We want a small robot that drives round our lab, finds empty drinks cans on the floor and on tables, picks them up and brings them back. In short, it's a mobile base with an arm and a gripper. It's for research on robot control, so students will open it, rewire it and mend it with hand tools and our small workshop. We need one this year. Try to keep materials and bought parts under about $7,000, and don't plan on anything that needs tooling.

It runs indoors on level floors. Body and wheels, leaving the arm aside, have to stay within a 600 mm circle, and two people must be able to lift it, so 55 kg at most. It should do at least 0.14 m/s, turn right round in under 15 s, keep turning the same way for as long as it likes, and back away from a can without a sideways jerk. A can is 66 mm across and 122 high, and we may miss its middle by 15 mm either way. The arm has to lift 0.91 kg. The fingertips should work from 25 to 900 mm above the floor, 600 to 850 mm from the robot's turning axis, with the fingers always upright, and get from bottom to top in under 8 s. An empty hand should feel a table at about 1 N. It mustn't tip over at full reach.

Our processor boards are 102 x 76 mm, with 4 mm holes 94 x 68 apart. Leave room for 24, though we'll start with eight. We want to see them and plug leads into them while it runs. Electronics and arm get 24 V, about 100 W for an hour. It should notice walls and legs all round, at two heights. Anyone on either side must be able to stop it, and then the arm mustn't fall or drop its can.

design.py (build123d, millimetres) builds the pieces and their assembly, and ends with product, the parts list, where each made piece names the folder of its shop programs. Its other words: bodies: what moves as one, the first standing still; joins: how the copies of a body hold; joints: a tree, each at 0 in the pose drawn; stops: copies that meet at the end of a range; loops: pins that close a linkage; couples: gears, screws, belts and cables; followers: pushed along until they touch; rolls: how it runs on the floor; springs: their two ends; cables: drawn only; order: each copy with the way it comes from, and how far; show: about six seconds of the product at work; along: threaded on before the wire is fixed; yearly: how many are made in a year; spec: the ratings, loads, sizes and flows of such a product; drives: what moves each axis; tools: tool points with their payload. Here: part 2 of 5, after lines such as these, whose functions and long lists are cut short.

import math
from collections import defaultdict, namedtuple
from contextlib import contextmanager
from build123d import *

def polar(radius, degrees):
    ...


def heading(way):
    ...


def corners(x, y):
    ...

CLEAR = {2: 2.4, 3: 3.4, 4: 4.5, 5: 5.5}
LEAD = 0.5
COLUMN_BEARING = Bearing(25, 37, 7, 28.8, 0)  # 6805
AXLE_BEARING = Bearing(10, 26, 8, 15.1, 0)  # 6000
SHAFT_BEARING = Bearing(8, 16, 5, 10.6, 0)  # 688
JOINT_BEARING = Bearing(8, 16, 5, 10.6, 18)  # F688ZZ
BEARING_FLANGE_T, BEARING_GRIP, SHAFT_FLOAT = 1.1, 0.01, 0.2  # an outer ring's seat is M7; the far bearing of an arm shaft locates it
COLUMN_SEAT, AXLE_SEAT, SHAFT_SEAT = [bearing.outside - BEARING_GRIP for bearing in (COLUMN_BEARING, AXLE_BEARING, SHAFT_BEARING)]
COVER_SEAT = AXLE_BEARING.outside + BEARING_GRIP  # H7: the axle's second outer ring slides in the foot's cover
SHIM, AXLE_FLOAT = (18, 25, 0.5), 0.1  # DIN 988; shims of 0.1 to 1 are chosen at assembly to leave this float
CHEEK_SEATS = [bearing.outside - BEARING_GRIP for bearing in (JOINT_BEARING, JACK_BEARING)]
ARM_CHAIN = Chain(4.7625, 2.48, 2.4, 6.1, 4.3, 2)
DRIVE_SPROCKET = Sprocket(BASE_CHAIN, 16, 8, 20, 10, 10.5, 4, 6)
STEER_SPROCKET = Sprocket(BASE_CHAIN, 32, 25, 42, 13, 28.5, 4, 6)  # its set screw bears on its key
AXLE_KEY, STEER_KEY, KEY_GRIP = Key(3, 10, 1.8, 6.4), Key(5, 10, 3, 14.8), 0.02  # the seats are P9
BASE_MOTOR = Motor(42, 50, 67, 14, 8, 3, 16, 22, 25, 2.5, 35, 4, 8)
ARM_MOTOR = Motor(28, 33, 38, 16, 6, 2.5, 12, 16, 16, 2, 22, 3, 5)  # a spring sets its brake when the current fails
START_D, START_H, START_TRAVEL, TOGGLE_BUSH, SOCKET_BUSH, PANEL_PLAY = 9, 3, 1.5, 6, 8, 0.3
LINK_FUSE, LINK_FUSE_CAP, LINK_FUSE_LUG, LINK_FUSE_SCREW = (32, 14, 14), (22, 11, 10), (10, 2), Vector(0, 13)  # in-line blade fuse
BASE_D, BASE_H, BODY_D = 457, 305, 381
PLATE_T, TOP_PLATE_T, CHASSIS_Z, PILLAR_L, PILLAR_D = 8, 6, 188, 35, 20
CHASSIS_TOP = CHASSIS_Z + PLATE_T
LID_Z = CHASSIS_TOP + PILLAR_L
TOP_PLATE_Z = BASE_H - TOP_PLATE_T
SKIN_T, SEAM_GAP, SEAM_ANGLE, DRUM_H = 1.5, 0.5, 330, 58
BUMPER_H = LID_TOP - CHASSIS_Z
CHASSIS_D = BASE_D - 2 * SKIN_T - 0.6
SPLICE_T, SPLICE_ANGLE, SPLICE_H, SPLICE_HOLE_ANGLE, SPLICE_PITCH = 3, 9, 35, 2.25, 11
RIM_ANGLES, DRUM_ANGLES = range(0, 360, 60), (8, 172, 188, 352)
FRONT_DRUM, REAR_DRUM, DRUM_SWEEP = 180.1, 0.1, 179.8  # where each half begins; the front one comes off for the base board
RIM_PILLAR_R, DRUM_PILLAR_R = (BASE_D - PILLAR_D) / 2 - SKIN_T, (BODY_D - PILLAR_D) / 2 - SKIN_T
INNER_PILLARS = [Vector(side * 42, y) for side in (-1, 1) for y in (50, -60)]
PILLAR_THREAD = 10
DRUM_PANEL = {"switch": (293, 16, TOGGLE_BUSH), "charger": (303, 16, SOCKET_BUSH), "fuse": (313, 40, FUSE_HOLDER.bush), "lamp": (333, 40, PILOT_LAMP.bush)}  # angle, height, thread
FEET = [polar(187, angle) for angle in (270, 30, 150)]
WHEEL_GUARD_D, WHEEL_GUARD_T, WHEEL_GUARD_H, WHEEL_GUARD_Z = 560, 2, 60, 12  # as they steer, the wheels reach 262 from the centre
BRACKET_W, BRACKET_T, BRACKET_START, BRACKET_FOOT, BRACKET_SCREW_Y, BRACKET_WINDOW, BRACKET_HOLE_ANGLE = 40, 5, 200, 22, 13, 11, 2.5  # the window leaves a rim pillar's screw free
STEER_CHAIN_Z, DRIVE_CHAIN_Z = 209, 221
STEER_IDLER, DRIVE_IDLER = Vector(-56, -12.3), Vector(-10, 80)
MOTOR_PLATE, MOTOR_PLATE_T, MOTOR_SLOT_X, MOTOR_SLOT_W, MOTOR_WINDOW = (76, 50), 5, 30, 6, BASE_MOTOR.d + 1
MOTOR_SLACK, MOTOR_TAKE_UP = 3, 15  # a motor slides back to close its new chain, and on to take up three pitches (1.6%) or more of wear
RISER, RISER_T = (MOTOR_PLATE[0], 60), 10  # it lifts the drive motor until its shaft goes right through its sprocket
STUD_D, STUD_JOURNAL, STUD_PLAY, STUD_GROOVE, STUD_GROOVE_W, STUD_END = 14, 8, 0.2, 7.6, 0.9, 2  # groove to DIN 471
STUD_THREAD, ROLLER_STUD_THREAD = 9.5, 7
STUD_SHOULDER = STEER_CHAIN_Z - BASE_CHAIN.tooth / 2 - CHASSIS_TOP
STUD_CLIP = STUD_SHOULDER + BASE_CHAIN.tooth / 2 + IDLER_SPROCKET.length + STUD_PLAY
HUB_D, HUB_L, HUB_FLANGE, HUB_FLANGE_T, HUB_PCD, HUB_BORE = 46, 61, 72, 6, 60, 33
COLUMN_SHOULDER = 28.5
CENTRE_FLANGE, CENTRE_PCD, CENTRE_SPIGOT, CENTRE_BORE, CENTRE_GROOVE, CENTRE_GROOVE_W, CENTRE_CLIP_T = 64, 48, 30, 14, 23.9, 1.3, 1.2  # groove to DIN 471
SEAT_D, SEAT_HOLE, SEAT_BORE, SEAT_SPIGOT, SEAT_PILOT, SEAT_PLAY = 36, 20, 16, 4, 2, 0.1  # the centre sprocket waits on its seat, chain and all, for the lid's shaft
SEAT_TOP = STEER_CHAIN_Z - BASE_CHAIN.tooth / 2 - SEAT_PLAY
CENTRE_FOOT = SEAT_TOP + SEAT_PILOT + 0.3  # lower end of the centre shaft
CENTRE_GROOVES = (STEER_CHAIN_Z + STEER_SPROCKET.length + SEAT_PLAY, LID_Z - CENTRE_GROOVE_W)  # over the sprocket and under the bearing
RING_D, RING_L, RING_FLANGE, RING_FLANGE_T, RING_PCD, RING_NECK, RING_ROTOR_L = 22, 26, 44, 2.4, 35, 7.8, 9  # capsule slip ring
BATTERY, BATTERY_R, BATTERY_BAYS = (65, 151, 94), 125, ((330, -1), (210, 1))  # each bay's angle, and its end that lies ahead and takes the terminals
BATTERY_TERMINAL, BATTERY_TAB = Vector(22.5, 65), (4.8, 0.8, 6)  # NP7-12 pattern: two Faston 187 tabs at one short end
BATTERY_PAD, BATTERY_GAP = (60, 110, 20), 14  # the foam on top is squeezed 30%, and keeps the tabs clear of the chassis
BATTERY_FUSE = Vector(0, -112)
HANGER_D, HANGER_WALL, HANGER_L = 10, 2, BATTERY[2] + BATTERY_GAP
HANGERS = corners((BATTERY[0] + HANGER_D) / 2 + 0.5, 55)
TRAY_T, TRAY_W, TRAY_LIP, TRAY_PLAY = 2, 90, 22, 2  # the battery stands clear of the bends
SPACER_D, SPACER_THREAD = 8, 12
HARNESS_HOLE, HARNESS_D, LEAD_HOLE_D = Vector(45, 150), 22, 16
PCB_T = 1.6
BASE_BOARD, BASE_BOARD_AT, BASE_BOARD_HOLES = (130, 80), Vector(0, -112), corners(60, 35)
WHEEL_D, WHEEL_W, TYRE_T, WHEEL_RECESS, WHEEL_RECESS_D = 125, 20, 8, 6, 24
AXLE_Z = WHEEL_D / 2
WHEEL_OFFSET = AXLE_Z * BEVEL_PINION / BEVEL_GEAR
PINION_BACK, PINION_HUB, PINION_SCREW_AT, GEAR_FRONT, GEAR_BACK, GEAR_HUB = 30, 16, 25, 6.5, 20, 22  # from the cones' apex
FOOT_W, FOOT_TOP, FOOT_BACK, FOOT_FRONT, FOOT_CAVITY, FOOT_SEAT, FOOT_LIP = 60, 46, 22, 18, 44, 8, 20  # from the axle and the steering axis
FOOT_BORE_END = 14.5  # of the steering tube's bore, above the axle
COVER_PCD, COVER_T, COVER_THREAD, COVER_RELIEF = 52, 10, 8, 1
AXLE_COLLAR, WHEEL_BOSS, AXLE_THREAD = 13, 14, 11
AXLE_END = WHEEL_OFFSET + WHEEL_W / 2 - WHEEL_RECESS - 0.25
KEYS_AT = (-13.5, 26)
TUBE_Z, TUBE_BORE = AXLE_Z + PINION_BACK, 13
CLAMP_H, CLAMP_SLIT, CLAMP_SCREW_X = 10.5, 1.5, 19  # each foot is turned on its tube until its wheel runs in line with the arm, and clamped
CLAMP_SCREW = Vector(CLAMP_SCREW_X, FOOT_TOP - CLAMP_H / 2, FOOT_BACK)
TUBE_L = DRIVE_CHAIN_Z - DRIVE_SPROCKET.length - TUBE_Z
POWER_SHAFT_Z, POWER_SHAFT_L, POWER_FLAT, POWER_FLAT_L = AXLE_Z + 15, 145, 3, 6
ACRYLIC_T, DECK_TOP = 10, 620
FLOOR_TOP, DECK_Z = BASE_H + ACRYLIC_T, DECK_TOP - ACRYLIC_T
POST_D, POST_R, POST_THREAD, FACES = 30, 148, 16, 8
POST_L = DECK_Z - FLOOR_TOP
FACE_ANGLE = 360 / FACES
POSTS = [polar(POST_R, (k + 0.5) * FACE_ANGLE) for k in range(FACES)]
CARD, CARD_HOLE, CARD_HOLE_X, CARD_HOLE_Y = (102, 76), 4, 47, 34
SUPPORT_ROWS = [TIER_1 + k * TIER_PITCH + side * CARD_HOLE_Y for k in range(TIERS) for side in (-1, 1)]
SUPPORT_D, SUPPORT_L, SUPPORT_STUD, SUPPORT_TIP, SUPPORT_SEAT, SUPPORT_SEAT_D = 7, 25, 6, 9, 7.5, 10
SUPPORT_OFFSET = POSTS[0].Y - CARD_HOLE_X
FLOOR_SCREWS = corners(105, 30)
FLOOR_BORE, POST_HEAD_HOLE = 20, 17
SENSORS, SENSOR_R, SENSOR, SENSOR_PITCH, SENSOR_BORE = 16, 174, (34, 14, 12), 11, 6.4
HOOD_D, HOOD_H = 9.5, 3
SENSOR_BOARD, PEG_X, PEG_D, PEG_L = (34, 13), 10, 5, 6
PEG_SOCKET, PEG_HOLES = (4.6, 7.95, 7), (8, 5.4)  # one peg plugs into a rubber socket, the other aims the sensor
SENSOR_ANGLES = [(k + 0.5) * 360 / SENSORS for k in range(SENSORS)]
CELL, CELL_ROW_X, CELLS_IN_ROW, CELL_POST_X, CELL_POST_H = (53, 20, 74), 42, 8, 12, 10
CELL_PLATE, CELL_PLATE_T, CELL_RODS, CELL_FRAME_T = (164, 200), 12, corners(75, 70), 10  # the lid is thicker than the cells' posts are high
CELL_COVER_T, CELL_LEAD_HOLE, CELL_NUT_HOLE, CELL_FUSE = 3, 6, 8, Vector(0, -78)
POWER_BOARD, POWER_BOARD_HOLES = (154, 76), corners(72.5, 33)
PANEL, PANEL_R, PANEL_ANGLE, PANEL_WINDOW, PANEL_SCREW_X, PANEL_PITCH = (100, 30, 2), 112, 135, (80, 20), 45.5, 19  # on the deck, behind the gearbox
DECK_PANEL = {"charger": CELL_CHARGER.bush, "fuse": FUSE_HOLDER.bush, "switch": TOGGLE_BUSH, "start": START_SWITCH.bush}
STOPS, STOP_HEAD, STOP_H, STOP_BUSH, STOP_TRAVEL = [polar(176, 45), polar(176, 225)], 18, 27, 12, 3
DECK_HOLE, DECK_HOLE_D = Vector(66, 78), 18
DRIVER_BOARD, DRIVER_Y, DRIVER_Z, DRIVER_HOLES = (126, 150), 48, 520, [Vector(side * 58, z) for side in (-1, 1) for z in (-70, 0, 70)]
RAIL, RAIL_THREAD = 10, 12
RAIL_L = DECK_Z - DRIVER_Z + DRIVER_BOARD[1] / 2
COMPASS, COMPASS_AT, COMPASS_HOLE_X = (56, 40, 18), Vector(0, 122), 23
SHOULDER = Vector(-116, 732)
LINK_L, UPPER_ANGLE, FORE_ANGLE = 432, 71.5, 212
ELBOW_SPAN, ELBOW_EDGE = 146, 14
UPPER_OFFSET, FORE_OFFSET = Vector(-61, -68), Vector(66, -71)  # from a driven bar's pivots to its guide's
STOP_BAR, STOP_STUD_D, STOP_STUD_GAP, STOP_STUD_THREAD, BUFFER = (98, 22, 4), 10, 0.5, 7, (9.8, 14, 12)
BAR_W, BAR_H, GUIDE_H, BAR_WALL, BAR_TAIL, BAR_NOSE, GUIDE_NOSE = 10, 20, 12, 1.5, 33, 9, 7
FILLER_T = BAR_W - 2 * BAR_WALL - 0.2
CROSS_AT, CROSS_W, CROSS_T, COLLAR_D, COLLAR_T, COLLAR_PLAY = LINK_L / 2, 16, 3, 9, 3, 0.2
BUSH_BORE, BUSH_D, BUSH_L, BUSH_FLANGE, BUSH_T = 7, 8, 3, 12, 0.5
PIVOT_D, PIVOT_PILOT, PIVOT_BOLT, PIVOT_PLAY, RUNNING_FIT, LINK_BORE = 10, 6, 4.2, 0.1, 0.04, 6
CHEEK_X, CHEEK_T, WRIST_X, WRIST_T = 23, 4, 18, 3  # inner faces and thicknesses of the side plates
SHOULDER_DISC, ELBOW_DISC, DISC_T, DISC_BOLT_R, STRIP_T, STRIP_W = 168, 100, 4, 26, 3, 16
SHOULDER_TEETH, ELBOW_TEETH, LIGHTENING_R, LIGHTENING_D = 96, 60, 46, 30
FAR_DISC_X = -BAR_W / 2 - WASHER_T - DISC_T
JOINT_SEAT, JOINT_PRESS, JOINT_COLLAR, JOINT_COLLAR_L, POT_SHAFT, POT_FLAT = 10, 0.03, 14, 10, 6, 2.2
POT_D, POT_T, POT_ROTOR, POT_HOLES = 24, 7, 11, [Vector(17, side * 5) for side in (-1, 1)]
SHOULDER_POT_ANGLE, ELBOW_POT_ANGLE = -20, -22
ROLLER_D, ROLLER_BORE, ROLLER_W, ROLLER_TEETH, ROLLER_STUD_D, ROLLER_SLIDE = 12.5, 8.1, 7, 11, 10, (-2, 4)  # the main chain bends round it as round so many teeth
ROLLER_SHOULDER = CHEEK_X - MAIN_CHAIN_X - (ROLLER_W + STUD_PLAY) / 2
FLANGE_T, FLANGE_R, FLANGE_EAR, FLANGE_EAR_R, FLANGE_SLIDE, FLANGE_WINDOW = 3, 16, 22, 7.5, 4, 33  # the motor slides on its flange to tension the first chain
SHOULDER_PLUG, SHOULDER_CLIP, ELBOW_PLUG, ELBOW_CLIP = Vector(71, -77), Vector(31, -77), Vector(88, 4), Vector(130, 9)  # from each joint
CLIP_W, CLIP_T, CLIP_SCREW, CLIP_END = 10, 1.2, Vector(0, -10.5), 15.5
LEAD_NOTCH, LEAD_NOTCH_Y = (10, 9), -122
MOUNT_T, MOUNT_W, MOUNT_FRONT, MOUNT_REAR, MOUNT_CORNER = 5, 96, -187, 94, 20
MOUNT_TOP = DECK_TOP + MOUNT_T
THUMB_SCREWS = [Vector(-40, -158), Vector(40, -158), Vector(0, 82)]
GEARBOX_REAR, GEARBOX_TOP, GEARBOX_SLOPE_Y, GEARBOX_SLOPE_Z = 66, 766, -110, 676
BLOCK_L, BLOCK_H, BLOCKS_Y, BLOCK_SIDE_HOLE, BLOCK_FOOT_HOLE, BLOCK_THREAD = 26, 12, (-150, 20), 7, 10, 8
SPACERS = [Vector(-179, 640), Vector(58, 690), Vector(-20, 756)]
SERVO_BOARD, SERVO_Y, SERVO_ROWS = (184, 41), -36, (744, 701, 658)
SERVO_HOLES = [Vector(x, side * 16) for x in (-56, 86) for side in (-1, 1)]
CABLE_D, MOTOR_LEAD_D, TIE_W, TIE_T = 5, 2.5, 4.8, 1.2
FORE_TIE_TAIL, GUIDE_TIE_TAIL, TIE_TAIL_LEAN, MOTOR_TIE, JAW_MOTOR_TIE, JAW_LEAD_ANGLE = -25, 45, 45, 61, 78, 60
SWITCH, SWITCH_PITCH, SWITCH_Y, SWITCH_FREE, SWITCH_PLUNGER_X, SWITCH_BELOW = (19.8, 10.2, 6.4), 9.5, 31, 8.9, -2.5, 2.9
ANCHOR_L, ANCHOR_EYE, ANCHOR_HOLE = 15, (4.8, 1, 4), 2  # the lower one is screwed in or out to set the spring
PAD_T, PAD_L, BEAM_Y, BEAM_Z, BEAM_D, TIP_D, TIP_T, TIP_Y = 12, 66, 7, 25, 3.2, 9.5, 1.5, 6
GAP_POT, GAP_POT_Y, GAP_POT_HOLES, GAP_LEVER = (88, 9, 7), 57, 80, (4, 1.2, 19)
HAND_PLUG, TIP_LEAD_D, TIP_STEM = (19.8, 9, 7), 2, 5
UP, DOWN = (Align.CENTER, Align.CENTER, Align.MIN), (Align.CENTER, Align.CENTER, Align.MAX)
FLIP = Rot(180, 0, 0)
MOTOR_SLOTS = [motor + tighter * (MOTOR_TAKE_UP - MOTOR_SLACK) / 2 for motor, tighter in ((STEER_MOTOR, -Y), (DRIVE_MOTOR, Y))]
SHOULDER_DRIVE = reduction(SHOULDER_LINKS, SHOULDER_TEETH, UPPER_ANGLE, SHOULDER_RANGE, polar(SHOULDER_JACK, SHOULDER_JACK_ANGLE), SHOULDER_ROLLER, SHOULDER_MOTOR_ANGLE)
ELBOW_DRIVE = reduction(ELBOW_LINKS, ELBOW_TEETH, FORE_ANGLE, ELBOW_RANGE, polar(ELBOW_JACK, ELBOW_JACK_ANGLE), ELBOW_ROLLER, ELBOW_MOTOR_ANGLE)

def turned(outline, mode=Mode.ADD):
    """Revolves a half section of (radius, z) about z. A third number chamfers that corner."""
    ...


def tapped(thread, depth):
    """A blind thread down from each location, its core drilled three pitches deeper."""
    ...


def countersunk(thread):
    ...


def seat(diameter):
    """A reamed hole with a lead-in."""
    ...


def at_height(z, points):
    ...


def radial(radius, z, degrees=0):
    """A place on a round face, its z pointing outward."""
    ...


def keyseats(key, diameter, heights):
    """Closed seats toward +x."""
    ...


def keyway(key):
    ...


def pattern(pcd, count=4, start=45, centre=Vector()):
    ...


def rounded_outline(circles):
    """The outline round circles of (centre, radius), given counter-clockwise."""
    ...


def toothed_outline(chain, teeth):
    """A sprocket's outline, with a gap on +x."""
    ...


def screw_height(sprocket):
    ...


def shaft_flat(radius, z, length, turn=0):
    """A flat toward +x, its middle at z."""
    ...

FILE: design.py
def make_gap_pot_lever():
    with BuildPart() as lever:
        with Locations((0, 0, 1.05)):
            Box(10, GAP_POT[1] - 1.9, 4, align=UP)
            Box(*GAP_LEVER, align=DOWN)
    return lever.part


def make_wrist_switch():
    top = SWITCH[1] - SWITCH_BELOW
    with BuildPart() as case:
        with Locations((0, top - SWITCH[1] / 2)):
            Box(*SWITCH, align=UP)
        with GridLocations(SWITCH_PITCH, 1, 2, 1):
            Hole(1.175)
        with Locations(Location((SWITCH_PLUNGER_X, top - 1, SWITCH[2] / 2), (90, 0, 0))):
            Cylinder(1.05, 2.4, mode=Mode.SUBTRACT)
        with Locations((0, -SWITCH_BELOW - 3.2, SWITCH[2] / 2)), GridLocations(8, 1, 3, 1):
            Box(0.5, 6.4, 3.2)  # terminals
    return case.part


def make_wrist_switch_plunger():
    with BuildPart() as plunger:
        with Locations(Location((SWITCH_PLUNGER_X, SWITCH_FREE, SWITCH[2] / 2), (90, 0, 0))):
            Cylinder(1, 2.8, align=UP)
        fillet(plunger.edges().group_by(Axis.Y)[-1], 0.4)
    return plunger.part


def make_spring_anchor():
    with BuildPart() as anchor:
        turned([(0, -ANCHOR_L), (1.5, -ANCHOR_L, 0.3), (1.5, -ANCHOR_EYE[2]), (0, -ANCHOR_EYE[2])])
        Box(*ANCHOR_EYE, align=DOWN)
        with Locations(Location((0, 0, -ANCHOR_EYE[2] / 2), (90, 0, 0))):
            Hole(ANCHOR_HOLE / 2)
    return anchor.part


def make_hand_plug():
    with BuildPart() as plug:
        with Locations((0, 1)):
            Box(*HAND_PLUG, align=UP)
        with Locations((0, HAND_PLUG[1] / 2 + 1, HAND_PLUG[2])):
            Box(3, 3, 1, align=(Align.CENTER, Align.MAX, Align.MIN))  # key
        with GridLocations(SWITCH_PITCH, 1, 2, 1):
            Hole(CLEAR[2] / 2)
    return plug.part


def make_beam_lamp():
    with BuildPart() as lamp:
        turned([(0, -2), (1.9, -2), (1.9, 0), (1.5, 0), (1.5, 4.3, 0.9), (0, 4.3)])
    return lamp.part


def make_tip_switch():
    with BuildPart() as switch:
        turned([(0, -TIP_STEM), (TIP_LEAD_D / 2 - 0.05, -TIP_STEM), (TIP_LEAD_D / 2 - 0.05, 0), (TIP_D / 2, 0), (TIP_D / 2, TIP_T / 2), (TIP_D / 4, TIP_T), (0, TIP_T)])
    return switch.part


def make_cable_tie(high, tail=0, leads=1):
    """Round a bar and the lead on it, if any; tail: what is left uncut, on +x and leaning along the bar."""
    bundle = lambda more: rounded_outline([*[(Vector(sx * (high / 2 - 0.2), sy * (BAR_W / 2 - 0.2)), more) for sx, sy in ((-1, 1), (-1, -1), (1, -1), (1, 1))], *[(Vector(0, (BAR_W + CABLE_D) / 2), CABLE_D / 2 + more)] * leads])
    with BuildPart() as tie:
        extrude(bundle(0.3 + TIE_T), amount=TIE_W / 2, both=True)
        with Locations((0, BAR_W / 2 + leads * CABLE_D + 2)):
            Box(8, 5, 8)  # ratchet head
            if tail:
                with Locations(Rot(0, -TIE_TAIL_LEAN, 0) * Pos(tail / 2, 0)):
                    Box(abs(tail), TIE_T, TIE_W)
        extrude(bundle(0.3), amount=TIE_W, both=True, mode=Mode.SUBTRACT)
    return tie.part


MOTOR_LEAD_R = (ARM_MOTOR.d + MOTOR_LEAD_D) / 2


def make_motor_tie():
    """Round a motor's can and its lead, which lies on +x."""
    bundle = lambda more: rounded_outline([(Vector(), ARM_MOTOR.d / 2 - 0.15 + more), (Vector(MOTOR_LEAD_R, 0), MOTOR_LEAD_D / 2 + more)])
    with BuildPart() as tie:
        extrude(bundle(TIE_T), amount=TIE_W / 2, both=True)
        with Locations((MOTOR_LEAD_R + MOTOR_LEAD_D / 2 + 2, 0)):
            Box(5, 8, 8)  # ratchet head
        extrude(bundle(0.02), amount=TIE_W, both=True, mode=Mode.SUBTRACT)
    return tie.part


CLIP_R = CABLE_D / 2 + CLIP_T


def make_cable_clip():
    """A P-clip on the plane z = 0, its cable along x."""
    with BuildPart() as clip:
        with BuildSketch(Plane.YZ):
            Rectangle(CLIP_END, 2 * CLIP_T, align=(Align.MAX, Align.MIN))
            with Locations((0, CLIP_R)):
                Circle(CLIP_R)
                Circle(CABLE_D / 2, mode=Mode.SUBTRACT)
        extrude(amount=CLIP_W / 2, both=True)
        with Locations(CLIP_SCREW):
            Hole(CLEAR[4] / 2)
    return clip.part



def about(centre, angle, points):
    return [centre + point.rotate(Axis.Z, angle) for point in points]


def under_batteries(points):
    return [point for angle, _ in BATTERY_BAYS for point in about(polar(BATTERY_R, angle), angle, points)]


def terminals(side):
    """The batteries' outer (1) or inner (-1) terminals."""
    return [Vector(BATTERY_R + side * BATTERY_TERMINAL.X, end * BATTERY_TERMINAL.Y).rotate(Axis.Z, angle) for angle, end in BATTERY_BAYS]


def motor_screws(motor):
    return [motor + Vector(side * MOTOR_SLOT_X, 0) for side in (-1, 1)]


RIM_PILLARS = [polar(RIM_PILLAR_R, angle) for angle in RIM_ANGLES]
DRUM_PILLARS = [polar(DRUM_PILLAR_R, angle) for angle in DRUM_ANGLES]
BRACKET_SCREWS = [Vector(RIM_PILLAR_R, end * BRACKET_SCREW_Y).rotate(Axis.Z, angle) for angle in RIM_ANGLES for end in (-1, 1)]
WHEEL_GUARD_HOLES = [angle + end * BRACKET_HOLE_ANGLE for angle in RIM_ANGLES for end in (-1, 1)]


def make_chassis_plate():
    with BuildPart() as plate:
        with BuildSketch():
            Circle(CHASSIS_D / 2)
            with Locations(*FEET):
                Circle(HUB_D / 2 + 0.1, mode=Mode.SUBTRACT)
            with Locations(*MOTOR_SLOTS):
                SlotCenterToCenter(MOTOR_SLACK + MOTOR_TAKE_UP, MOTOR_WINDOW, rotation=90, mode=Mode.SUBTRACT)
            with Locations(*[screw for slot in MOTOR_SLOTS for screw in motor_screws(slot)]):
                SlotCenterToCenter(MOTOR_SLACK + MOTOR_TAKE_UP, MOTOR_SLOT_W, rotation=90, mode=Mode.SUBTRACT)  # to tension the chains from below
            with Locations(HARNESS_HOLE):
                Circle(HARNESS_D / 2, mode=Mode.SUBTRACT)
            Circle(SEAT_HOLE / 2, mode=Mode.SUBTRACT)
            with Locations(*terminals(1)):
                Circle(LEAD_HOLE_D / 2, mode=Mode.SUBTRACT)
            with Locations(*RIM_PILLARS, *INNER_PILLARS, STEER_IDLER, DRIVE_IDLER):
                Circle(CLEAR[5] / 2, mode=Mode.SUBTRACT)
        extrude(amount=PLATE_T)
        with Locations(*[hole for foot in FEET for hole in pattern(HUB_PCD, centre=foot)], *under_batteries(HANGERS), *BRACKET_SCREWS):
            Hole(5 / 2)
        with Locations(*pattern(RING_PCD, 3, 90), BATTERY_FUSE + LINK_FUSE_SCREW):
            Hole(3 / 2)
    return plate.part


def make_lid_plate():
    with BuildPart() as plate:
        with BuildSketch():
            Circle(CHASSIS_D / 2)
            Circle(HUB_D / 2 + 0.1, mode=Mode.SUBTRACT)
            with Locations(HARNESS_HOLE):
                Circle(HARNESS_D / 2, mode=Mode.SUBTRACT)
            with Locations(*terminals(1)):
                Circle(LEAD_HOLE_D / 2, mode=Mode.SUBTRACT)
            with Locations(*DRUM_PILLARS):
                Circle(CLEAR[5] / 2, mode=Mode.SUBTRACT)
        extrude(amount=PLATE_T)
        with Locations(*at_height(PLATE_T, RIM_PILLARS + INNER_PILLARS)):
            countersunk(5)
        with Locations(*pattern(HUB_PCD)):
            Hole(5 / 2)
        with Locations(*about(BASE_BOARD_AT, 0, BASE_BOARD_HOLES)):
            Hole(3 / 2)
    return plate.part


def make_top_plate():
    with BuildPart() as plate:
        with BuildSketch():
            Circle(BODY_D / 2)
            Circle(CENTRE_SPIGOT / 2 + 0.1, mode=Mode.SUBTRACT)
            with Locations(*POSTS, *CELL_RODS):
                Circle(POST_HEAD_HOLE / 2, mode=Mode.SUBTRACT)
        extrude(amount=TOP_PLATE_T)
        with Locations(*at_height(TOP_PLATE_T, pattern(CENTRE_PCD))):
            countersunk(5)
        with Locations(*FLOOR_SCREWS):
            Hole(5 / 2)
    return plate.part


def rod(diameter, length, thread, depth):
    """A round rod with a thread in each end."""
    turned([(0, 0), (diameter / 2, 0, LEAD), (diameter / 2, length, LEAD), (0, length)])
    with Locations(Pos(0, 0, length), FLIP):
        tapped(thread, depth)


def make_pillar():
    with BuildPart() as pillar:
        rod(PILLAR_D, PILLAR_L, 5, PILLAR_THREAD)
        with Locations(radial(PILLAR_D / 2, PILLAR_L / 2)):
            tapped(4, PILLAR_THREAD)
    return pillar.part


def make_hanger():
    with BuildPart() as hanger:
        Cylinder(HANGER_D / 2, HANGER_L, align=UP)
        Hole(HANGER_D / 2 - HANGER_WALL)
    return hanger.part


def rolled_band(diameter, high, seam, thick=SKIN_T):
    with BuildSketch() as ring:
        Circle(diameter / 2)
        Circle(diameter / 2 - thick, mode=Mode.SUBTRACT)
        Rectangle(diameter, SEAM_GAP, align=(Align.MIN, Align.CENTER), rotation=seam, mode=Mode.SUBTRACT)
    extrude(ring.sketch, amount=high)


SPLICE_HOLES = [(side * SPLICE_HOLE_ANGLE, row * SPLICE_PITCH) for side in (-1, 1) for row in (-1, 0, 1)]
BUMPER_HOLES = [(angle, BUMPER_H / 2, CLEAR[4]) for angle in RIM_ANGLES] + [(SEAM_ANGLE + angle, BUMPER_H / 2 + z, CLEAR[3]) for angle, z in SPLICE_HOLES]
DRUM_HOLES = [(angle, PILLAR_L / 2, CLEAR[4]) for angle in DRUM_ANGLES] + [(angle, z, bush + PANEL_PLAY) for angle, z, bush in DRUM_PANEL.values()]


def make_bumper():
    with BuildPart() as band:
        rolled_band(BASE_D, BUMPER_H, SEAM_ANGLE)
        for angle, z, diameter in BUMPER_HOLES:
            with Locations(radial(BASE_D / 2, z, angle)):
                Hole(diameter / 2, 2 * SKIN_T)
    return band.part


def drum_holes(start):
    return [hole for hole in DRUM_HOLES if start < hole[0] < start + DRUM_SWEEP]


def drum_half(start):
    with BuildPart() as band:
        with BuildSketch(Plane.XZ.rotated((0, 0, start))):
            with Locations((BODY_D / 2, 0)):
                Rectangle(SKIN_T, DRUM_H, align=(Align.MAX, Align.MIN))
        revolve(axis=Axis.Z, revolution_arc=DRUM_SWEEP)
        for angle, z, diameter in drum_holes(start):
            with Locations(radial(BODY_D / 2, z, angle)):
                Hole(diameter / 2, 2 * SKIN_T)
    return band.part


def make_front_drum():
    return drum_half(FRONT_DRUM)


def make_rear_drum():
    return drum_half(REAR_DRUM)


def make_splice():
    outside = BASE_D / 2 - SKIN_T
    with BuildPart() as splice:
        with BuildSketch(Plane.XZ.rotated((0, 0, -SPLICE_ANGLE / 2))):
            with Locations((outside - SPLICE_T / 2, 0)):
                Rectangle(SPLICE_T, SPLICE_H)
        revolve(axis=Axis.Z, revolution_arc=SPLICE_ANGLE)
        with Locations(*[radial(outside, z, angle) for angle, z in SPLICE_HOLES]):
            Hole(3 / 2, 2 * SPLICE_T)
    return splice.part


def make_wheel_guard():
    """Its seam lies on a bracket, between that bracket's two screws."""
    with BuildPart() as band:
        rolled_band(WHEEL_GUARD_D, WHEEL_GUARD_H, 0, WHEEL_GUARD_T)
        with Locations(*[radial(WHEEL_GUARD_D / 2, WHEEL_GUARD_H / 2, angle) for angle in WHEEL_GUARD_HOLES]):
            Hole(CLEAR[4] / 2, 2 * WHEEL_GUARD_T)
    return band.part


def make_guard_bracket():
    """A bent strip that points along +x, its top at z = 0. The edges of its leg bear on the guard's inside."""
    inside = WHEEL_GUARD_D / 2 - WHEEL_GUARD_T
    face, foot = math.sqrt(inside ** 2 - BRACKET_W ** 2 / 4), BRACKET_FOOT - CHASSIS_Z
    with BuildPart() as bracket:
        with BuildSketch(Plane.XZ) as section:
            Polygon((BRACKET_START, 0), (BRACKET_START, -BRACKET_T), (face - BRACKET_T, -BRACKET_T), (face - BRACKET_T, foot), (face, foot), (face, 0), align=None)
            fillet(section.vertices().group_by(Axis.Y)[-2].sort_by(Axis.X)[-1:], BRACKET_T)
            fillet(section.vertices().group_by(Axis.Y)[-1].sort_by(Axis.X)[-1:], 2 * BRACKET_T)
        extrude(amount=BRACKET_W / 2, both=True)
        with Locations((RIM_PILLAR_R, 0)):
            Hole(BRACKET_WINDOW / 2)
        with Locations((RIM_PILLAR_R, -BRACKET_SCREW_Y), (RIM_PILLAR_R, BRACKET_SCREW_Y)):
            Hole(CLEAR[5] / 2)
        with Locations(*[radial(inside, WHEEL_GUARD_Z + WHEEL_GUARD_H / 2 - CHASSIS_Z, end * BRACKET_HOLE_ANGLE) for end in (-1, 1)]):
            Hole(4 / 2, 2 * BRACKET_T)
    return bracket.part


def make_battery_tray():
    half = BATTERY[1] / 2 + TRAY_PLAY + TRAY_T
    with BuildPart() as tray:
        with BuildSketch(Plane.YZ) as section:
            with Locations((0, -TRAY_T)):
                Rectangle(2 * half, TRAY_LIP, align=(Align.CENTER, Align.MIN))
            Rectangle(2 * (half - TRAY_T), TRAY_LIP, align=(Align.CENTER, Align.MIN), mode=Mode.SUBTRACT)
            fillet(section.vertices().group_by(Axis.Y)[1], TRAY_T)
            fillet(section.vertices().group_by(Axis.Y)[0], 2 * TRAY_T)
        extrude(amount=TRAY_W / 2, both=True)
        with Locations(*HANGERS):
            Hole(CLEAR[5] / 2)
    return tray.part


def make_battery_pad():
    with BuildPart() as pad:
        Box(*BATTERY_PAD, align=UP)
    return pad.part


def motor_holes(motor):
    Circle(motor.boss / 2 + 0.1, mode=Mode.SUBTRACT)
    with Locations(*pattern(motor.pcd)):
        Circle(CLEAR[motor.thread] / 2 - 0.1, mode=Mode.SUBTRACT)


def make_motor_plate():
    with BuildPart() as plate:
        with BuildSketch():
            RectangleRounded(*MOTOR_PLATE, 5)
            motor_holes(BASE_MOTOR)
        extrude(amount=MOTOR_PLATE_T)
        with Locations(*motor_screws(Vector())):
            Hole(5 / 2)
    return plate.part


def make_motor_riser():
    with BuildPart() as riser:
        with BuildSketch():
            RectangleRounded(*RISER, 5)
            Circle(MOTOR_WINDOW / 2, mode=Mode.SUBTRACT)
        extrude(amount=RISER_T)
        with Locations(*motor_screws(Vector())):
            Hole(CLEAR[5] / 2)
    return riser.part


def idler_stud(diameter, shoulder, clip, thread, depth):
    journal, groove_top = STUD_JOURNAL / 2, clip + STUD_GROOVE_W
    with BuildPart() as stud:
        turned([(0, 0), (diameter / 2, 0, LEAD), (diameter / 2, shoulder, LEAD), (journal, shoulder), (journal, clip), (STUD_GROOVE / 2, clip), (STUD_GROOVE / 2, groove_top),
                (journal, groove_top), (journal, groove_top + STUD_END, LEAD), (0, groove_top + STUD_END)])
        with Locations(FLIP):
            tapped(thread, depth)
    return stud.part


def make_idler_stud():
    return idler_stud(STUD_D, STUD_SHOULDER, STUD_CLIP, 5, STUD_THREAD)


def make_sprocket_seat():
    spigot, pilot, top = SEAT_HOLE / 2 - SEAT_PLAY, STEER_SPROCKET.bore / 2 - 1.5 * SEAT_PLAY, SEAT_TOP - CHASSIS_TOP
    with BuildPart() as stand:
        turned([(SEAT_BORE / 2, -SEAT_SPIGOT), (spigot, -SEAT_SPIGOT, LEAD), (spigot, 0), (SEAT_D / 2, 0), (SEAT_D / 2, top, LEAD), (pilot, top), (pilot, top + SEAT_PILOT, LEAD), (SEAT_BORE / 2, top + SEAT_PILOT, LEAD)])
    return stand.part


def make_bearing_hub():
    outside, bearing, wide = HUB_D / 2, COLUMN_SEAT / 2, COLUMN_BEARING.width
    with BuildPart() as hub:
        turned([(bearing, 0, LEAD), (outside, 0, LEAD), (outside, PLATE_T), (HUB_FLANGE / 2, PLATE_T, LEAD), (HUB_FLANGE / 2, PLATE_T + HUB_FLANGE_T, LEAD), (outside, PLATE_T + HUB_FLANGE_T), (outside, HUB_L, LEAD),
                (bearing, HUB_L, LEAD), (bearing, HUB_L - wide), (HUB_BORE / 2, HUB_L - wide), (HUB_BORE / 2, wide), (bearing, wide)])
        with Locations(*pattern(HUB_PCD)):
            Hole(CLEAR[5] / 2)
    return hub.part


CENTRE_KEY_Z = STEER_CHAIN_Z + screw_height(STEER_SPROCKET) - CENTRE_FOOT
TUBE_KEY_Z = STEER_CHAIN_Z - screw_height(STEER_SPROCKET) - TUBE_Z


def make_centre_shaft():
    journal, bore = COLUMN_BEARING.bore / 2, CENTRE_BORE / 2
    shoulder, top = LID_Z + HUB_L - CENTRE_FOOT, TOP_PLATE_Z - CENTRE_FOOT
    grooves = [(radius, z - CENTRE_FOOT + up) for z in CENTRE_GROOVES for radius, up in ((journal, 0), (CENTRE_GROOVE / 2, 0), (CENTRE_GROOVE / 2, CENTRE_GROOVE_W), (journal, CENTRE_GROOVE_W))]
    with BuildPart() as shaft:
        turned([(bore, 0, LEAD), (journal, 0, LEAD), *grooves, (journal, shoulder), (COLUMN_SHOULDER / 2, shoulder), (COLUMN_SHOULDER / 2, shoulder + 1), (CENTRE_FLANGE / 2, shoulder + 1, LEAD),
                (CENTRE_FLANGE / 2, top, LEAD), (CENTRE_SPIGOT / 2, top), (CENTRE_SPIGOT / 2, top + TOP_PLATE_T - 1, LEAD), (bore, top + TOP_PLATE_T - 1, LEAD)])
        keyseats(STEER_KEY, COLUMN_BEARING.bore, [CENTRE_KEY_Z])
        with Locations(*pattern(CENTRE_PCD)):
            Hole(5 / 2)
    return shaft.part


def make_steering_tube():
    journal, bearing, wide = COLUMN_BEARING.bore / 2, SHAFT_SEAT / 2, SHAFT_BEARING.width
    spigot, shoulder = FOOT_TOP - PINION_BACK, CHASSIS_TOP - HUB_L - TUBE_Z
    with BuildPart() as tube:
        turned([(bearing, 0, LEAD), (journal - 0.01, 0, LEAD), (journal - 0.01, spigot), (COLUMN_SHOULDER / 2, spigot), (COLUMN_SHOULDER / 2, shoulder), (journal, shoulder), (journal, TUBE_L, LEAD),
                (bearing, TUBE_L, LEAD), (bearing, TUBE_L - wide), (TUBE_BORE / 2, TUBE_L - wide), (TUBE_BORE / 2, wide), (bearing, wide)])
        keyseats(STEER_KEY, COLUMN_BEARING.bore, [TUBE_KEY_Z])
    return tube.part


POWER_FLATS = (AXLE_Z + PINION_SCREW_AT - POWER_SHAFT_Z, DRIVE_CHAIN_Z - screw_height(DRIVE_SPROCKET) - POWER_SHAFT_Z)


def make_power_shaft():
    with BuildPart() as shaft:
        turned([(0, 0), (SHAFT_BEARING.bore / 2, 0, LEAD), (SHAFT_BEARING.bore / 2, POWER_SHAFT_L, LEAD), (0, POWER_SHAFT_L)])
        for z in POWER_FLATS:
            shaft_flat(POWER_FLAT, z, POWER_FLAT_L)
    return shaft.part


def foot_outline():
    with BuildSketch() as outline:
        Circle(FOOT_W / 2)
        Rectangle(FOOT_W, FOOT_TOP, align=(Align.CENTER, Align.MIN))
        fillet(outline.vertices().group_by(Axis.Y)[-1], 6)
    return outline.sketch


def make_foot_housing():
    """The axle runs along z, and the steering axis along +y. Two slits free the jaws that clamp the steering tube."""
    outline = foot_outline()
    with BuildPart() as housing:
        with BuildSketch(Plane.XY.offset(-FOOT_FRONT)):
            add(outline)
        extrude(amount=FOOT_FRONT + FOOT_BACK)
        with Locations((0, 0, -FOOT_SEAT)):
            Cylinder(FOOT_CAVITY / 2, FOOT_SEAT + FOOT_BACK, align=UP, mode=Mode.SUBTRACT)
            CounterSinkHole(AXLE_SEAT / 2, AXLE_SEAT / 2 + LEAD, AXLE_BEARING.width, 90)
        Hole(FOOT_LIP / 2)
        with Locations(Location((0, FOOT_TOP, 0), (-90, 0, 0))):
            CounterSinkHole(COLUMN_BEARING.bore / 2, COLUMN_BEARING.bore / 2 + LEAD, FOOT_TOP - FOOT_BORE_END, 90)
        with Locations((0, FOOT_TOP - CLAMP_H)):
            Box(FOOT_W, CLAMP_SLIT, FOOT_W, align=(Align.MIN, Align.MAX, Align.CENTER), mode=Mode.SUBTRACT)
            Box(FOOT_W, CLAMP_H, CLAMP_SLIT, align=(Align.MIN, Align.MIN, Align.CENTER), mode=Mode.SUBTRACT)
        with Locations(CLAMP_SCREW):
            Cylinder(CLEAR[5] / 2, FOOT_BACK, align=DOWN, mode=Mode.SUBTRACT)
            Hole(5 / 2)
        with Locations(*at_height(FOOT_BACK, pattern(COVER_PCD))):
            tapped(3, COVER_THREAD)
    return housing.part


def make_foot_cover():
    spigot, bearing = GEAR_BACK - FOOT_BACK, COVER_SEAT / 2
    floor = spigot + AXLE_BEARING.width + AXLE_FLOAT + SHIM[2]
    with BuildPart() as cover:
        turned([(bearing, spigot, LEAD), (FOOT_CAVITY / 2 - 0.02, spigot, LEAD), (FOOT_CAVITY / 2 - 0.02, 0), (FOOT_W / 2, 0), (FOOT_W / 2, COVER_T, 1), (0, COVER_T),
                (0, floor + COVER_RELIEF), (FOOT_LIP / 2, floor + COVER_RELIEF), (FOOT_LIP / 2, floor), (bearing, floor)])
        with Locations(*pattern(COVER_PCD)):
            Hole(CLEAR[3] / 2)
    return cover.part


def make_axle():
    journal, start = AXLE_BEARING.bore / 2, -GEAR_BACK - AXLE_BEARING.width
    with BuildPart() as axle:
        turned([(0, start), (journal, start, LEAD), (journal, -GEAR_FRONT), (AXLE_COLLAR / 2, -GEAR_FRONT), (AXLE_COLLAR / 2, FOOT_SEAT), (journal, FOOT_SEAT), (journal, AXLE_END, LEAD), (0, AXLE_END)])
        keyseats(AXLE_KEY, AXLE_BEARING.bore, KEYS_AT)
        with Locations((0, 0, AXLE_END)):
            tapped(4, AXLE_THREAD)
    return axle.part


def make_wheel():
    rim, side, boss = WHEEL_D / 2 - TYRE_T - 0.05, WHEEL_W / 2, FOOT_SEAT + AXLE_BEARING.width - WHEEL_OFFSET
    with BuildPart() as wheel:
        turned([(AXLE_BEARING.bore / 2 + 0.01, boss, LEAD), (WHEEL_BOSS / 2 + 0.5, boss), (WHEEL_BOSS / 2 + 0.5, -side), (rim, -side, LEAD), (rim, side, LEAD), (WHEEL_RECESS_D / 2, side, LEAD),
                (WHEEL_RECESS_D / 2, side - WHEEL_RECESS), (AXLE_BEARING.bore / 2 + 0.01, side - WHEEL_RECESS)])
        keyway(AXLE_KEY)
    return wheel.part


def make_tyre():
    with BuildPart() as tyre:
        Cylinder(WHEEL_D / 2, WHEEL_W)
        Hole(WHEEL_D / 2 - TYRE_T)
    return tyre.part


def circuit_board(size, holes, hole_d=3.2):
    with BuildPart() as board:
        with BuildSketch():
            Rectangle(*size)
            if holes:
                with Locations(*holes):
                    Circle(hole_d / 2, mode=Mode.SUBTRACT)
        extrude(amount=PCB_T)
    return board.part


def make_base_board():
    return circuit_board(BASE_BOARD, BASE_BOARD_HOLES)


# Torso

SOCKET_PEGS, AIMING_PEGS = [[Vector(SENSOR_R + SENSOR[2] / 2, side * PEG_X).rotate(Axis.Z, angle) for angle in SENSOR_ANGLES] for side in (-1, 1)]
COMPASS_SCREWS = [COMPASS_AT + Vector(side * COMPASS_HOLE_X, 0) for side in (-1, 1)]
RAILS = [Vector(hole.X, DRIVER_Y + RAIL / 2) for hole in DRIVER_HOLES if not hole.Y]
PANEL_PLACE = Rot(0, 0, PANEL_ANGLE - 90) * Pos(0, PANEL_R)
PANEL_SCREWS = [Vector(side * PANEL_SCREW_X, 0) for side in (-1, 1)]
PANEL_HOLES = {name: Vector((k - (len(DECK_PANEL) - 1) / 2) * PANEL_PITCH, 0) for k, name in enumerate(DECK_PANEL)}
CELL_ENDS = corners(CELL_ROW_X - CELL_POST_X, (CELLS_IN_ROW - 1) * CELL[1] / 2)  # the first and last post of each row


def torso_disc():
    Circle(BODY_D / 2)
    with Locations(*POSTS):
        Circle(CLEAR[5] / 2, mode=Mode.SUBTRACT)


def peg_holes():
    for pegs, diameter in zip((SOCKET_PEGS, AIMING_PEGS), PEG_HOLES):
        with Locations(*pegs):
            Hole(diameter / 2)


def make_torso_floor():
    with BuildPart() as floor:
        with BuildSketch():
            torso_disc()
            Circle(FLOOR_BORE / 2, mode=Mode.SUBTRACT)
            with Locations(*FLOOR_SCREWS):
                Circle(CLEAR[5] / 2, mode=Mode.SUBTRACT)
            with Locations(*CELL_RODS):
                Circle(CLEAR[4] / 2, mode=Mode.SUBTRACT)
        extrude(amount=ACRYLIC_T)
        peg_holes()
    return floor.part


def make_deck():
    with BuildPart() as deck:
        with BuildSketch():
            torso_disc()
            with Locations(DECK_HOLE):
                Circle(DECK_HOLE_D / 2, mode=Mode.SUBTRACT)
            with Locations(*RAILS):
                Circle(CLEAR[5] / 2, mode=Mode.SUBTRACT)
            with Locations(*STOPS):
                Circle((STOP_BUSH + PANEL_PLAY) / 2, mode=Mode.SUBTRACT)
            with Locations(PANEL_PLACE):
                RectangleRounded(*PANEL_WINDOW, 4, mode=Mode.SUBTRACT)
        extrude(amount=ACRYLIC_T)
        peg_holes()
        with Locations(*THUMB_SCREWS):
            Hole(5 / 2)
        with Locations(*COMPASS_SCREWS, *[PANEL_PLACE * Pos(screw) for screw in PANEL_SCREWS]):
            Hole(3 / 2)
    return deck.part


def make_switch_panel():
    with BuildPart() as panel:
        with BuildSketch():
            RectangleRounded(*PANEL[:2], 3)
            for name, bush in DECK_PANEL.items():
                with Locations(PANEL_HOLES[name]):
                    Circle((bush + PANEL_PLAY) / 2, mode=Mode.SUBTRACT)
            with Locations(*PANEL_SCREWS):
                Circle(CLEAR[3] / 2, mode=Mode.SUBTRACT)
        extrude(amount=PANEL[2])
    return panel.part


def support_seats(side):
    """Where one side's supports stand on a post that looks outward along +x."""
    return [Rot(0, 0, side * FACE_ANGLE / 2) * Pos(SUPPORT_SEAT, side * SUPPORT_OFFSET, z - FLOOR_TOP) * Rot(0, 90, 0) for z in SUPPORT_ROWS]


def make_post():
    with BuildPart() as post:
        rod(POST_D, POST_L, 5, POST_THREAD)
        with Locations(*support_seats(-1), *support_seats(1)):
            Cylinder(SUPPORT_SEAT_D / 2, POST_D, align=UP, mode=Mode.SUBTRACT)
            tapped(3, SUPPORT_STUD + 1)
    return post.part


def make_processor_board():
    return circuit_board(CARD, corners(CARD_HOLE_X, CARD_HOLE_Y), CARD_HOLE)


def make_sensor_housing():
    """Two hooded emitters and a detector look out along +z, each from a bore of its own that reaches down to the board. It plugs into its plate by hand."""
    with BuildPart() as peg:
        turned([(0, 0), (PEG_D / 2, 0), (PEG_D / 2, PEG_L, 0.8), (0, PEG_L)])
    with BuildPart() as housing:
        Box(*SENSOR, align=UP)
        with Locations((0, 0, SENSOR[2])):
            seat(SENSOR_BORE)
            with GridLocations(2 * SENSOR_PITCH, 1, 2, 1):
                Cylinder(HOOD_D / 2, HOOD_H, align=UP)
                Hole(SENSOR_BORE / 2)
        with Locations(*[Location((side * PEG_X, -SENSOR[1] / 2, SENSOR[2] / 2), (90, 0, 0)) for side in (-1, 1)]):
            add(peg.part)
    return housing.part


def make_sensor_board():
    return circuit_board(SENSOR_BOARD, [])


def make_driver_board():
    return circuit_board(DRIVER_BOARD, DRIVER_HOLES)

def make_driver_rail():
    with BuildPart() as rail:
        Box(RAIL, RAIL, RAIL_L, align=DOWN)
        tapped(5, RAIL_THREAD)
        with Locations(*[Location((0, 0, DRIVER_Z + hole.Y - DECK_Z), (90, 0, 0)) for hole in DRIVER_HOLES if hole.X > 0]):
            Hole(3 / 2)
    return rail.part


def cell_plate(rod_hole, window=None):
    RectangleRounded(*CELL_PLATE, 6)
    Circle(FLOOR_BORE / 2, mode=Mode.SUBTRACT)
    with Locations(*CELL_RODS):
        Circle(rod_hole / 2, mode=Mode.SUBTRACT)
    if window:
        with GridLocations(2 * CELL_ROW_X, 1, 2, 1):
            Rectangle(*window, mode=Mode.SUBTRACT)


def make_cell_frame():
    with BuildPart() as frame:
        with BuildSketch():
            cell_plate(SPACER_D + 0.3, (CELL[0] + 0.5, CELLS_IN_ROW * CELL[1] + 0.5))
        extrude(amount=CELL_FRAME_T)
    return frame.part


def make_cell_lid():
    with BuildPart() as lid:
        with BuildSketch():
            cell_plate(CLEAR[4], (2 * CELL_POST_X + 12, CELLS_IN_ROW * CELL[1] - 8))
            with Locations(*POWER_BOARD_HOLES):
                Circle(CELL_NUT_HOLE / 2, mode=Mode.SUBTRACT)
        extrude(amount=CELL_PLATE_T)
        with Locations(CELL_FUSE + LINK_FUSE_SCREW):
            Hole(3 / 2)
    return lid.part


def make_cell_cover():
    """It shuts in the cells' posts and links; the cells breathe through the leads' holes"""
    with BuildPart() as cover:
        with BuildSketch():
            cell_plate(CLEAR[4])
            with Locations(*CELL_ENDS):
                Circle(CELL_LEAD_HOLE / 2, mode=Mode.SUBTRACT)
            with Locations(*POWER_BOARD_HOLES, CELL_FUSE + LINK_FUSE_SCREW):
                Circle(CLEAR[3] / 2, mode=Mode.SUBTRACT)
        extrude(amount=CELL_COVER_T)
    return cover.part


def make_cell_rod():
    with BuildPart() as cell_rod:
        rod(SPACER_D, CELL[2], 4, SPACER_THREAD)
    return cell_rod.part


def make_power_board():
    return circuit_board(POWER_BOARD, POWER_BOARD_HOLES)


# Arm. A side plate is drawn in the arm's plane, with its z across the arm.

BLOCK_FEET = [Vector(side * BLOCK_FOOT_HOLE, y) for y in BLOCKS_Y for side in (-1, 1)]
BLOCK_SIDES = [Vector(y + side * BLOCK_SIDE_HOLE, MOUNT_TOP + BLOCK_H / 2) - SHOULDER for y in BLOCKS_Y for side in (-1, 1)]
SERVO_POSTS = [Vector(SERVO_Y, z) + hole - SHOULDER for z in SERVO_ROWS for hole in SERVO_HOLES]
ELBOW_PIVOTS = [Vector(ELBOW_SPAN, 0), Vector(ELBOW_SPAN, 0) + UPPER_OFFSET, FORE_OFFSET]


def make_mounting_plate():
    with BuildPart() as plate:
        with BuildSketch() as outline:
            with Locations((0, MOUNT_FRONT)):
                Rectangle(MOUNT_W, MOUNT_REAR - MOUNT_FRONT, align=(Align.CENTER, Align.MIN))
            chamfer(outline.vertices(), MOUNT_CORNER)
            with Locations(*THUMB_SCREWS):
                Circle(CLEAR[5] / 2, mode=Mode.SUBTRACT)
        extrude(amount=MOUNT_T)
        with Locations(*[Pos(foot) * FLIP for foot in BLOCK_FEET]):
            countersunk(4)
    return plate.part


def make_foot_block():
    with BuildPart() as block:
        Box(2 * CHEEK_X, BLOCK_L, BLOCK_H, align=UP)
        with GridLocations(2 * BLOCK_FOOT_HOLE, 1, 2, 1):
            Hole(4 / 2)
        with Locations(*[Location((end * CHEEK_X, side * BLOCK_SIDE_HOLE, BLOCK_H / 2), (0, end * 90, 0)) for end in (-1, 1) for side in (-1, 1)]):
            tapped(4, BLOCK_THREAD)
    return block.part


def make_gearbox_spacer():
    with BuildPart() as spacer:
        rod(SPACER_D, 2 * CHEEK_X, 4, SPACER_THREAD)
    return spacer.part


def cheek_holes(drive, pivots, inner_face):
    """The seats of a joint's two shafts, and its pivot bolts."""
    for centre, d in zip((Vector(), drive.jack), CHEEK_SEATS):
        with Locations(Pos(centre) * inner_face):
            seat(d)
    with Locations(*pivots):
        Hole(PIVOT_BOLT / 2)


def flange_place(drive):
    """A motor's flange, its x pointing away from the jack shaft."""
    return Pos(drive.motor) * Rot(0, 0, heading(drive.motor - drive.jack))


FLANGE_EARS = [Vector(0, side * FLANGE_EAR) for side in (-1, 1)]


def plug_screws(at):
    return [at + Vector(side * SWITCH_PITCH / 2, 0) for side in (-1, 1)]


def motor_cheek(drive, pivots, pot_angle, plug_at, clip_at):
    """The far plate of a joint also takes its motor, stop stud, potentiometer, plug and cable clip."""
    cheek_holes(drive, pivots, Pos(0, 0, CHEEK_T))
    with Locations(drive.motor):
        Hole(FLANGE_WINDOW / 2)
    with Locations(drive.stop):
        Hole(CLEAR[5] / 2)
    for thread, holes in ((4, [flange_place(drive) * Pos(ear) for ear in FLANGE_EARS] + [clip_at + CLIP_SCREW]), (3, about(Vector(), pot_angle, POT_HOLES)), (2, plug_screws(plug_at))):
        with Locations(*holes):
            Hole(thread / 2)


def closing_cheek(drive, pivots):
    """The near plate has the slot in which the chain's roller is set."""
    cheek_holes(drive, pivots, FLIP)
    with BuildSketch() as slot:
        with Locations(Pos(drive.roller) * Rot(0, 0, heading(drive.jack) + 90) * Pos(sum(ROLLER_SLIDE) / 2, 0)):
            SlotCenterToCenter(ROLLER_SLIDE[1] - ROLLER_SLIDE[0], CLEAR[4])
    extrude(slot.sketch, amount=CHEEK_T, mode=Mode.SUBTRACT)


def gearbox_plate():
    with BuildSketch() as outline:
        points = [(MOUNT_FRONT, MOUNT_TOP), (GEARBOX_REAR, MOUNT_TOP), (GEARBOX_REAR, GEARBOX_TOP), (GEARBOX_SLOPE_Y, GEARBOX_TOP), (MOUNT_FRONT, GEARBOX_SLOPE_Z)]
        Polygon(*[Vector(point) - SHOULDER for point in points], align=None)
        fillet(outline.vertices().sort_by(Axis.Y)[2:], 6)
        with Locations(*BLOCK_SIDES, *[spacer - SHOULDER for spacer in SPACERS]):
            Circle(CLEAR[4] / 2, mode=Mode.SUBTRACT)
        with Locations(Vector(LEAD_NOTCH_Y, MOUNT_TOP) - SHOULDER):
            RectangleRounded(LEAD_NOTCH[0], 2 * LEAD_NOTCH[1], 3, mode=Mode.SUBTRACT)
    extrude(outline.sketch, amount=CHEEK_T)


def make_gearbox_motor_plate():
    with BuildPart() as plate:
        gearbox_plate()
        motor_cheek(SHOULDER_DRIVE, [UPPER_OFFSET], SHOULDER_POT_ANGLE, SHOULDER_PLUG, SHOULDER_CLIP)
    return plate.part


def make_gearbox_servo_plate():
    with BuildPart() as plate:
        gearbox_plate()
        closing_cheek(SHOULDER_DRIVE, [UPPER_OFFSET])
        with Locations(*SERVO_POSTS):
            Hole(3 / 2)
    return plate.part


def elbow_plate():
    rear, upper_guide, fore_guide = ELBOW_PIVOTS
    extrude(rounded_outline([(Vector(), ELBOW_EDGE), (fore_guide, ELBOW_EDGE - 2), (upper_guide, ELBOW_EDGE - 2), (rear, ELBOW_EDGE), (ELBOW_DRIVE.jack, ELBOW_EDGE)]), amount=CHEEK_T)


def make_elbow_motor_plate():
    with BuildPart() as plate:
        elbow_plate()
        motor_cheek(ELBOW_DRIVE, ELBOW_PIVOTS, ELBOW_POT_ANGLE, ELBOW_PLUG, ELBOW_CLIP)
    return plate.part


def make_elbow_plate():
    with BuildPart() as plate:
        elbow_plate()
        closing_cheek(ELBOW_DRIVE, ELBOW_PIVOTS)
    return plate.part


def make_motor_flange():
    outline = rounded_outline([(FLANGE_EARS[0], FLANGE_EAR_R), (Vector(), FLANGE_R), (FLANGE_EARS[1], FLANGE_EAR_R), (Vector(), FLANGE_R)])
    with BuildPart() as flange:
        with BuildSketch():
            add(outline)
            motor_holes(ARM_MOTOR)
            with Locations(*FLANGE_EARS):
                SlotCenterToCenter(FLANGE_SLIDE, CLEAR[4], mode=Mode.SUBTRACT)
        extrude(amount=FLANGE_T)
    return flange.part


def make_roller_stud():
    return idler_stud(ROLLER_STUD_D, ROLLER_SHOULDER, ROLLER_SHOULDER + ROLLER_W + STUD_PLAY, 4, ROLLER_STUD_THREAD)


def make_chain_roller():
    with BuildPart() as roller:
        turned([(ROLLER_BORE / 2, 0), (ROLLER_D / 2, 0, 0.3), (ROLLER_D / 2, ROLLER_W, 0.3), (ROLLER_BORE / 2, ROLLER_W)])
    return roller.part


def make_stop_bar():
    """The discs' bolts screw into it, and each of its ends meets the buffer at one end of the joint's range."""
    with BuildPart() as bar:
        with BuildSketch():
            RectangleRounded(*STOP_BAR[:2], 3)
            Circle(JOINT_COLLAR / 2 + 0.1, mode=Mode.SUBTRACT)
        extrude(amount=STOP_BAR[2])
        with GridLocations(2 * DISC_BOLT_R, 1, 2, 1):
            Hole(4 / 2)
    return bar.part


def make_stop_stud():
    length = CHEEK_X + FAR_DISC_X - STOP_STUD_GAP
    with BuildPart() as stud:
        turned([(0, 0), (STOP_STUD_D / 2, 0, LEAD), (STOP_STUD_D / 2, length, LEAD), (0, length)])
        with Locations(FLIP):
            tapped(5, STOP_STUD_THREAD)
    return stud.part


def arm_bar(high, tail, nose, holes, collar=False):
    """A box tube along x, from one pivot to the next, with holes of (x, diameter) across it."""
    with BuildPart() as bar:
        with BuildSketch(Plane.YZ.offset(-tail)):
            RectangleRounded(high, BAR_W, LEAD)
            Rectangle(high - 2 * BAR_WALL, BAR_W - 2 * BAR_WALL, mode=Mode.SUBTRACT)
        extrude(amount=tail + LINK_L + nose)
        for x, diameter in holes:
            with Locations((x, 0)):
                Hole(diameter / 2)
        if collar:
            with Locations((CROSS_AT, 0)):
                Hole(PIVOT_BOLT / 2)
                Cylinder(LINK_BORE / 2, BAR_W, align=DOWN, mode=Mode.SUBTRACT)
    return bar.part


DRIVEN_HOLES = [(-DISC_BOLT_R, PIVOT_BOLT), (0, JOINT_SEAT), (DISC_BOLT_R, PIVOT_BOLT), (LINK_L, BUSH_D)]
GUIDE_HOLES = [(0, BUSH_D), (LINK_L, BUSH_D)]


def make_upper_bar():
    return arm_bar(BAR_H, BAR_TAIL, BAR_NOSE, DRIVEN_HOLES)


def make_forearm_bar():
    return arm_bar(BAR_H, BAR_TAIL, BAR_NOSE, DRIVEN_HOLES, True)


def guide(collar):
    """Its ends are rounded about the pivots, so that the two guides clear each other at the elbow."""
    tube = arm_bar(GUIDE_H, GUIDE_NOSE, GUIDE_NOSE, GUIDE_HOLES, collar)
    with BuildPart() as bar:
        add(tube)
        with BuildSketch():
            with Locations((LINK_L / 2, 0)):
                SlotCenterToCenter(LINK_L, 2 * GUIDE_NOSE)
        extrude(amount=BAR_W, both=True, mode=Mode.INTERSECT)
    return bar.part


def make_upper_guide():
    return guide(False)


def make_forearm_guide():
    return guide(True)


def make_cross_link():
    with BuildPart() as link:
        extrude(rounded_outline([(Vector(), CROSS_W / 2), (Vector(FORE_OFFSET.length, 0), CROSS_W / 2)]), amount=CROSS_T)
        with Locations((0, 0), (FORE_OFFSET.length, 0)):
            Hole(LINK_BORE / 2)
    return link.part


def make_link_collar():
    """Its spigot goes through one wall of a bar and is bolted to the other, so that the tube isn't crushed."""
    top, foot, journal = COLLAR_T + CROSS_T + COLLAR_PLAY, BAR_WALL - BAR_W, (LINK_BORE - RUNNING_FIT) / 2
    with BuildPart() as collar:
        turned([(PIVOT_BOLT / 2, foot), (journal, foot, 0.3), (journal, COLLAR_PLAY), (COLLAR_D / 2, COLLAR_PLAY), (COLLAR_D / 2, COLLAR_T), (journal, COLLAR_T), (journal, top, 0.3), (PIVOT_BOLT / 2, top)])
    return collar.part


PIVOT_SHOULDER = BAR_W / 2 + BUSH_T + PIVOT_PLAY


def pivot_pin(length):
    """It runs in one piece through both bushes of a bar, and bottoms in its sleeve; the two are bolted between the side plates."""
    journal, end = (BUSH_BORE - RUNNING_FIT) / 2, -PIVOT_SHOULDER - PIVOT_PILOT
    with BuildPart() as pin:
        turned([(PIVOT_BOLT / 2, end), (journal, end, 0.2), (journal, PIVOT_SHOULDER), (PIVOT_D / 2, PIVOT_SHOULDER), (PIVOT_D / 2, length, LEAD), (PIVOT_BOLT / 2, length)])
    return pin.part


def pivot_sleeve(length):
    floor = PIVOT_SHOULDER + PIVOT_PILOT
    with BuildPart() as sleeve:
        turned([(PIVOT_BOLT / 2, floor), (BUSH_BORE / 2, floor), (BUSH_BORE / 2, PIVOT_SHOULDER, 0.3), (PIVOT_D / 2, PIVOT_SHOULDER), (PIVOT_D / 2, length, LEAD), (PIVOT_BOLT / 2, length)])
    return sleeve.part


def make_arm_pivot():
    return pivot_pin(CHEEK_X)


def make_arm_pivot_sleeve():
    return pivot_sleeve(CHEEK_X)


def make_wrist_pivot():
    return pivot_pin(WRIST_X)


def make_wrist_pivot_sleeve():
    return pivot_sleeve(WRIST_X)


def disc(diameter, sunk):
    with BuildPart() as flange:
        Cylinder(diameter / 2, DISC_T, align=UP)
        Hole(JOINT_SEAT / 2 + 0.05)
        with Locations((0, 0, DISC_T)), GridLocations(2 * DISC_BOLT_R, 1, 2, 1):
            countersunk(4) if sunk else Hole(CLEAR[4] / 2)
    return flange.part


def make_shoulder_disc():
    return disc(SHOULDER_DISC, True)


def make_shoulder_back_disc():
    return disc(SHOULDER_DISC, False)


def make_elbow_disc():
    return disc(ELBOW_DISC, True)


def make_elbow_back_disc():
    return disc(ELBOW_DISC, False)


def bolted_to_bar():
    Hole(JOINT_SEAT / 2 + 0.05)
    with GridLocations(2 * DISC_BOLT_R, 1, 2, 1):
        Hole(PIVOT_BOLT / 2)


def make_shoulder_sprocket():
    with BuildPart() as sprocket:
        extrude(toothed_outline(ARM_CHAIN, SHOULDER_TEETH), amount=ARM_CHAIN.tooth / 2, both=True)
        bolted_to_bar()
        with PolarLocations(LIGHTENING_R, 6, 30):
            Hole(LIGHTENING_D / 2)
    return sprocket.part


def make_elbow_sprocket():
    with BuildPart() as sprocket:
        extrude(toothed_outline(ARM_CHAIN, ELBOW_TEETH), amount=ARM_CHAIN.tooth / 2, both=True)
        bolted_to_bar()
    return sprocket.part


def make_spacer_strip():
    with BuildPart() as strip:
        with BuildSketch():
            SlotOverall(2 * BAR_TAIL, STRIP_W)
        extrude(amount=STRIP_T)
        bolted_to_bar()
    return strip.part


def make_bar_filler():
    """It fills a driven bar's end, so that the discs' bolts clamp solid metal"""
    with BuildPart() as filler:
        Box(2 * BAR_TAIL, STRIP_W, FILLER_T)
        bolted_to_bar()
    return filler.part


def make_joint_shaft():
    inner, outer, journal = CHEEK_X - BEARING_FLANGE_T, CHEEK_X + CHEEK_T, JOINT_BEARING.bore / 2
    press, end = (JOINT_SEAT + JOINT_PRESS) / 2, -outer - POT_T - 1
    with BuildPart() as shaft:
        turned([(0, end), (POT_SHAFT / 2, end, LEAD), (POT_SHAFT / 2, -outer), (journal, -outer, 0.3), (journal, -inner), (JOINT_SEAT / 2, -inner), (JOINT_SEAT / 2, FAR_DISC_X - JOINT_COLLAR_L),
                (JOINT_COLLAR / 2, FAR_DISC_X - JOINT_COLLAR_L, LEAD), (JOINT_COLLAR / 2, FAR_DISC_X), (press, FAR_DISC_X), (press, inner - SHAFT_FLOAT, 0.3), (journal, inner - SHAFT_FLOAT), (journal, outer, LEAD), (0, outer)])
        shaft_flat(POT_FLAT, (end - outer) / 2, POT_T + 1)
    return shaft.part
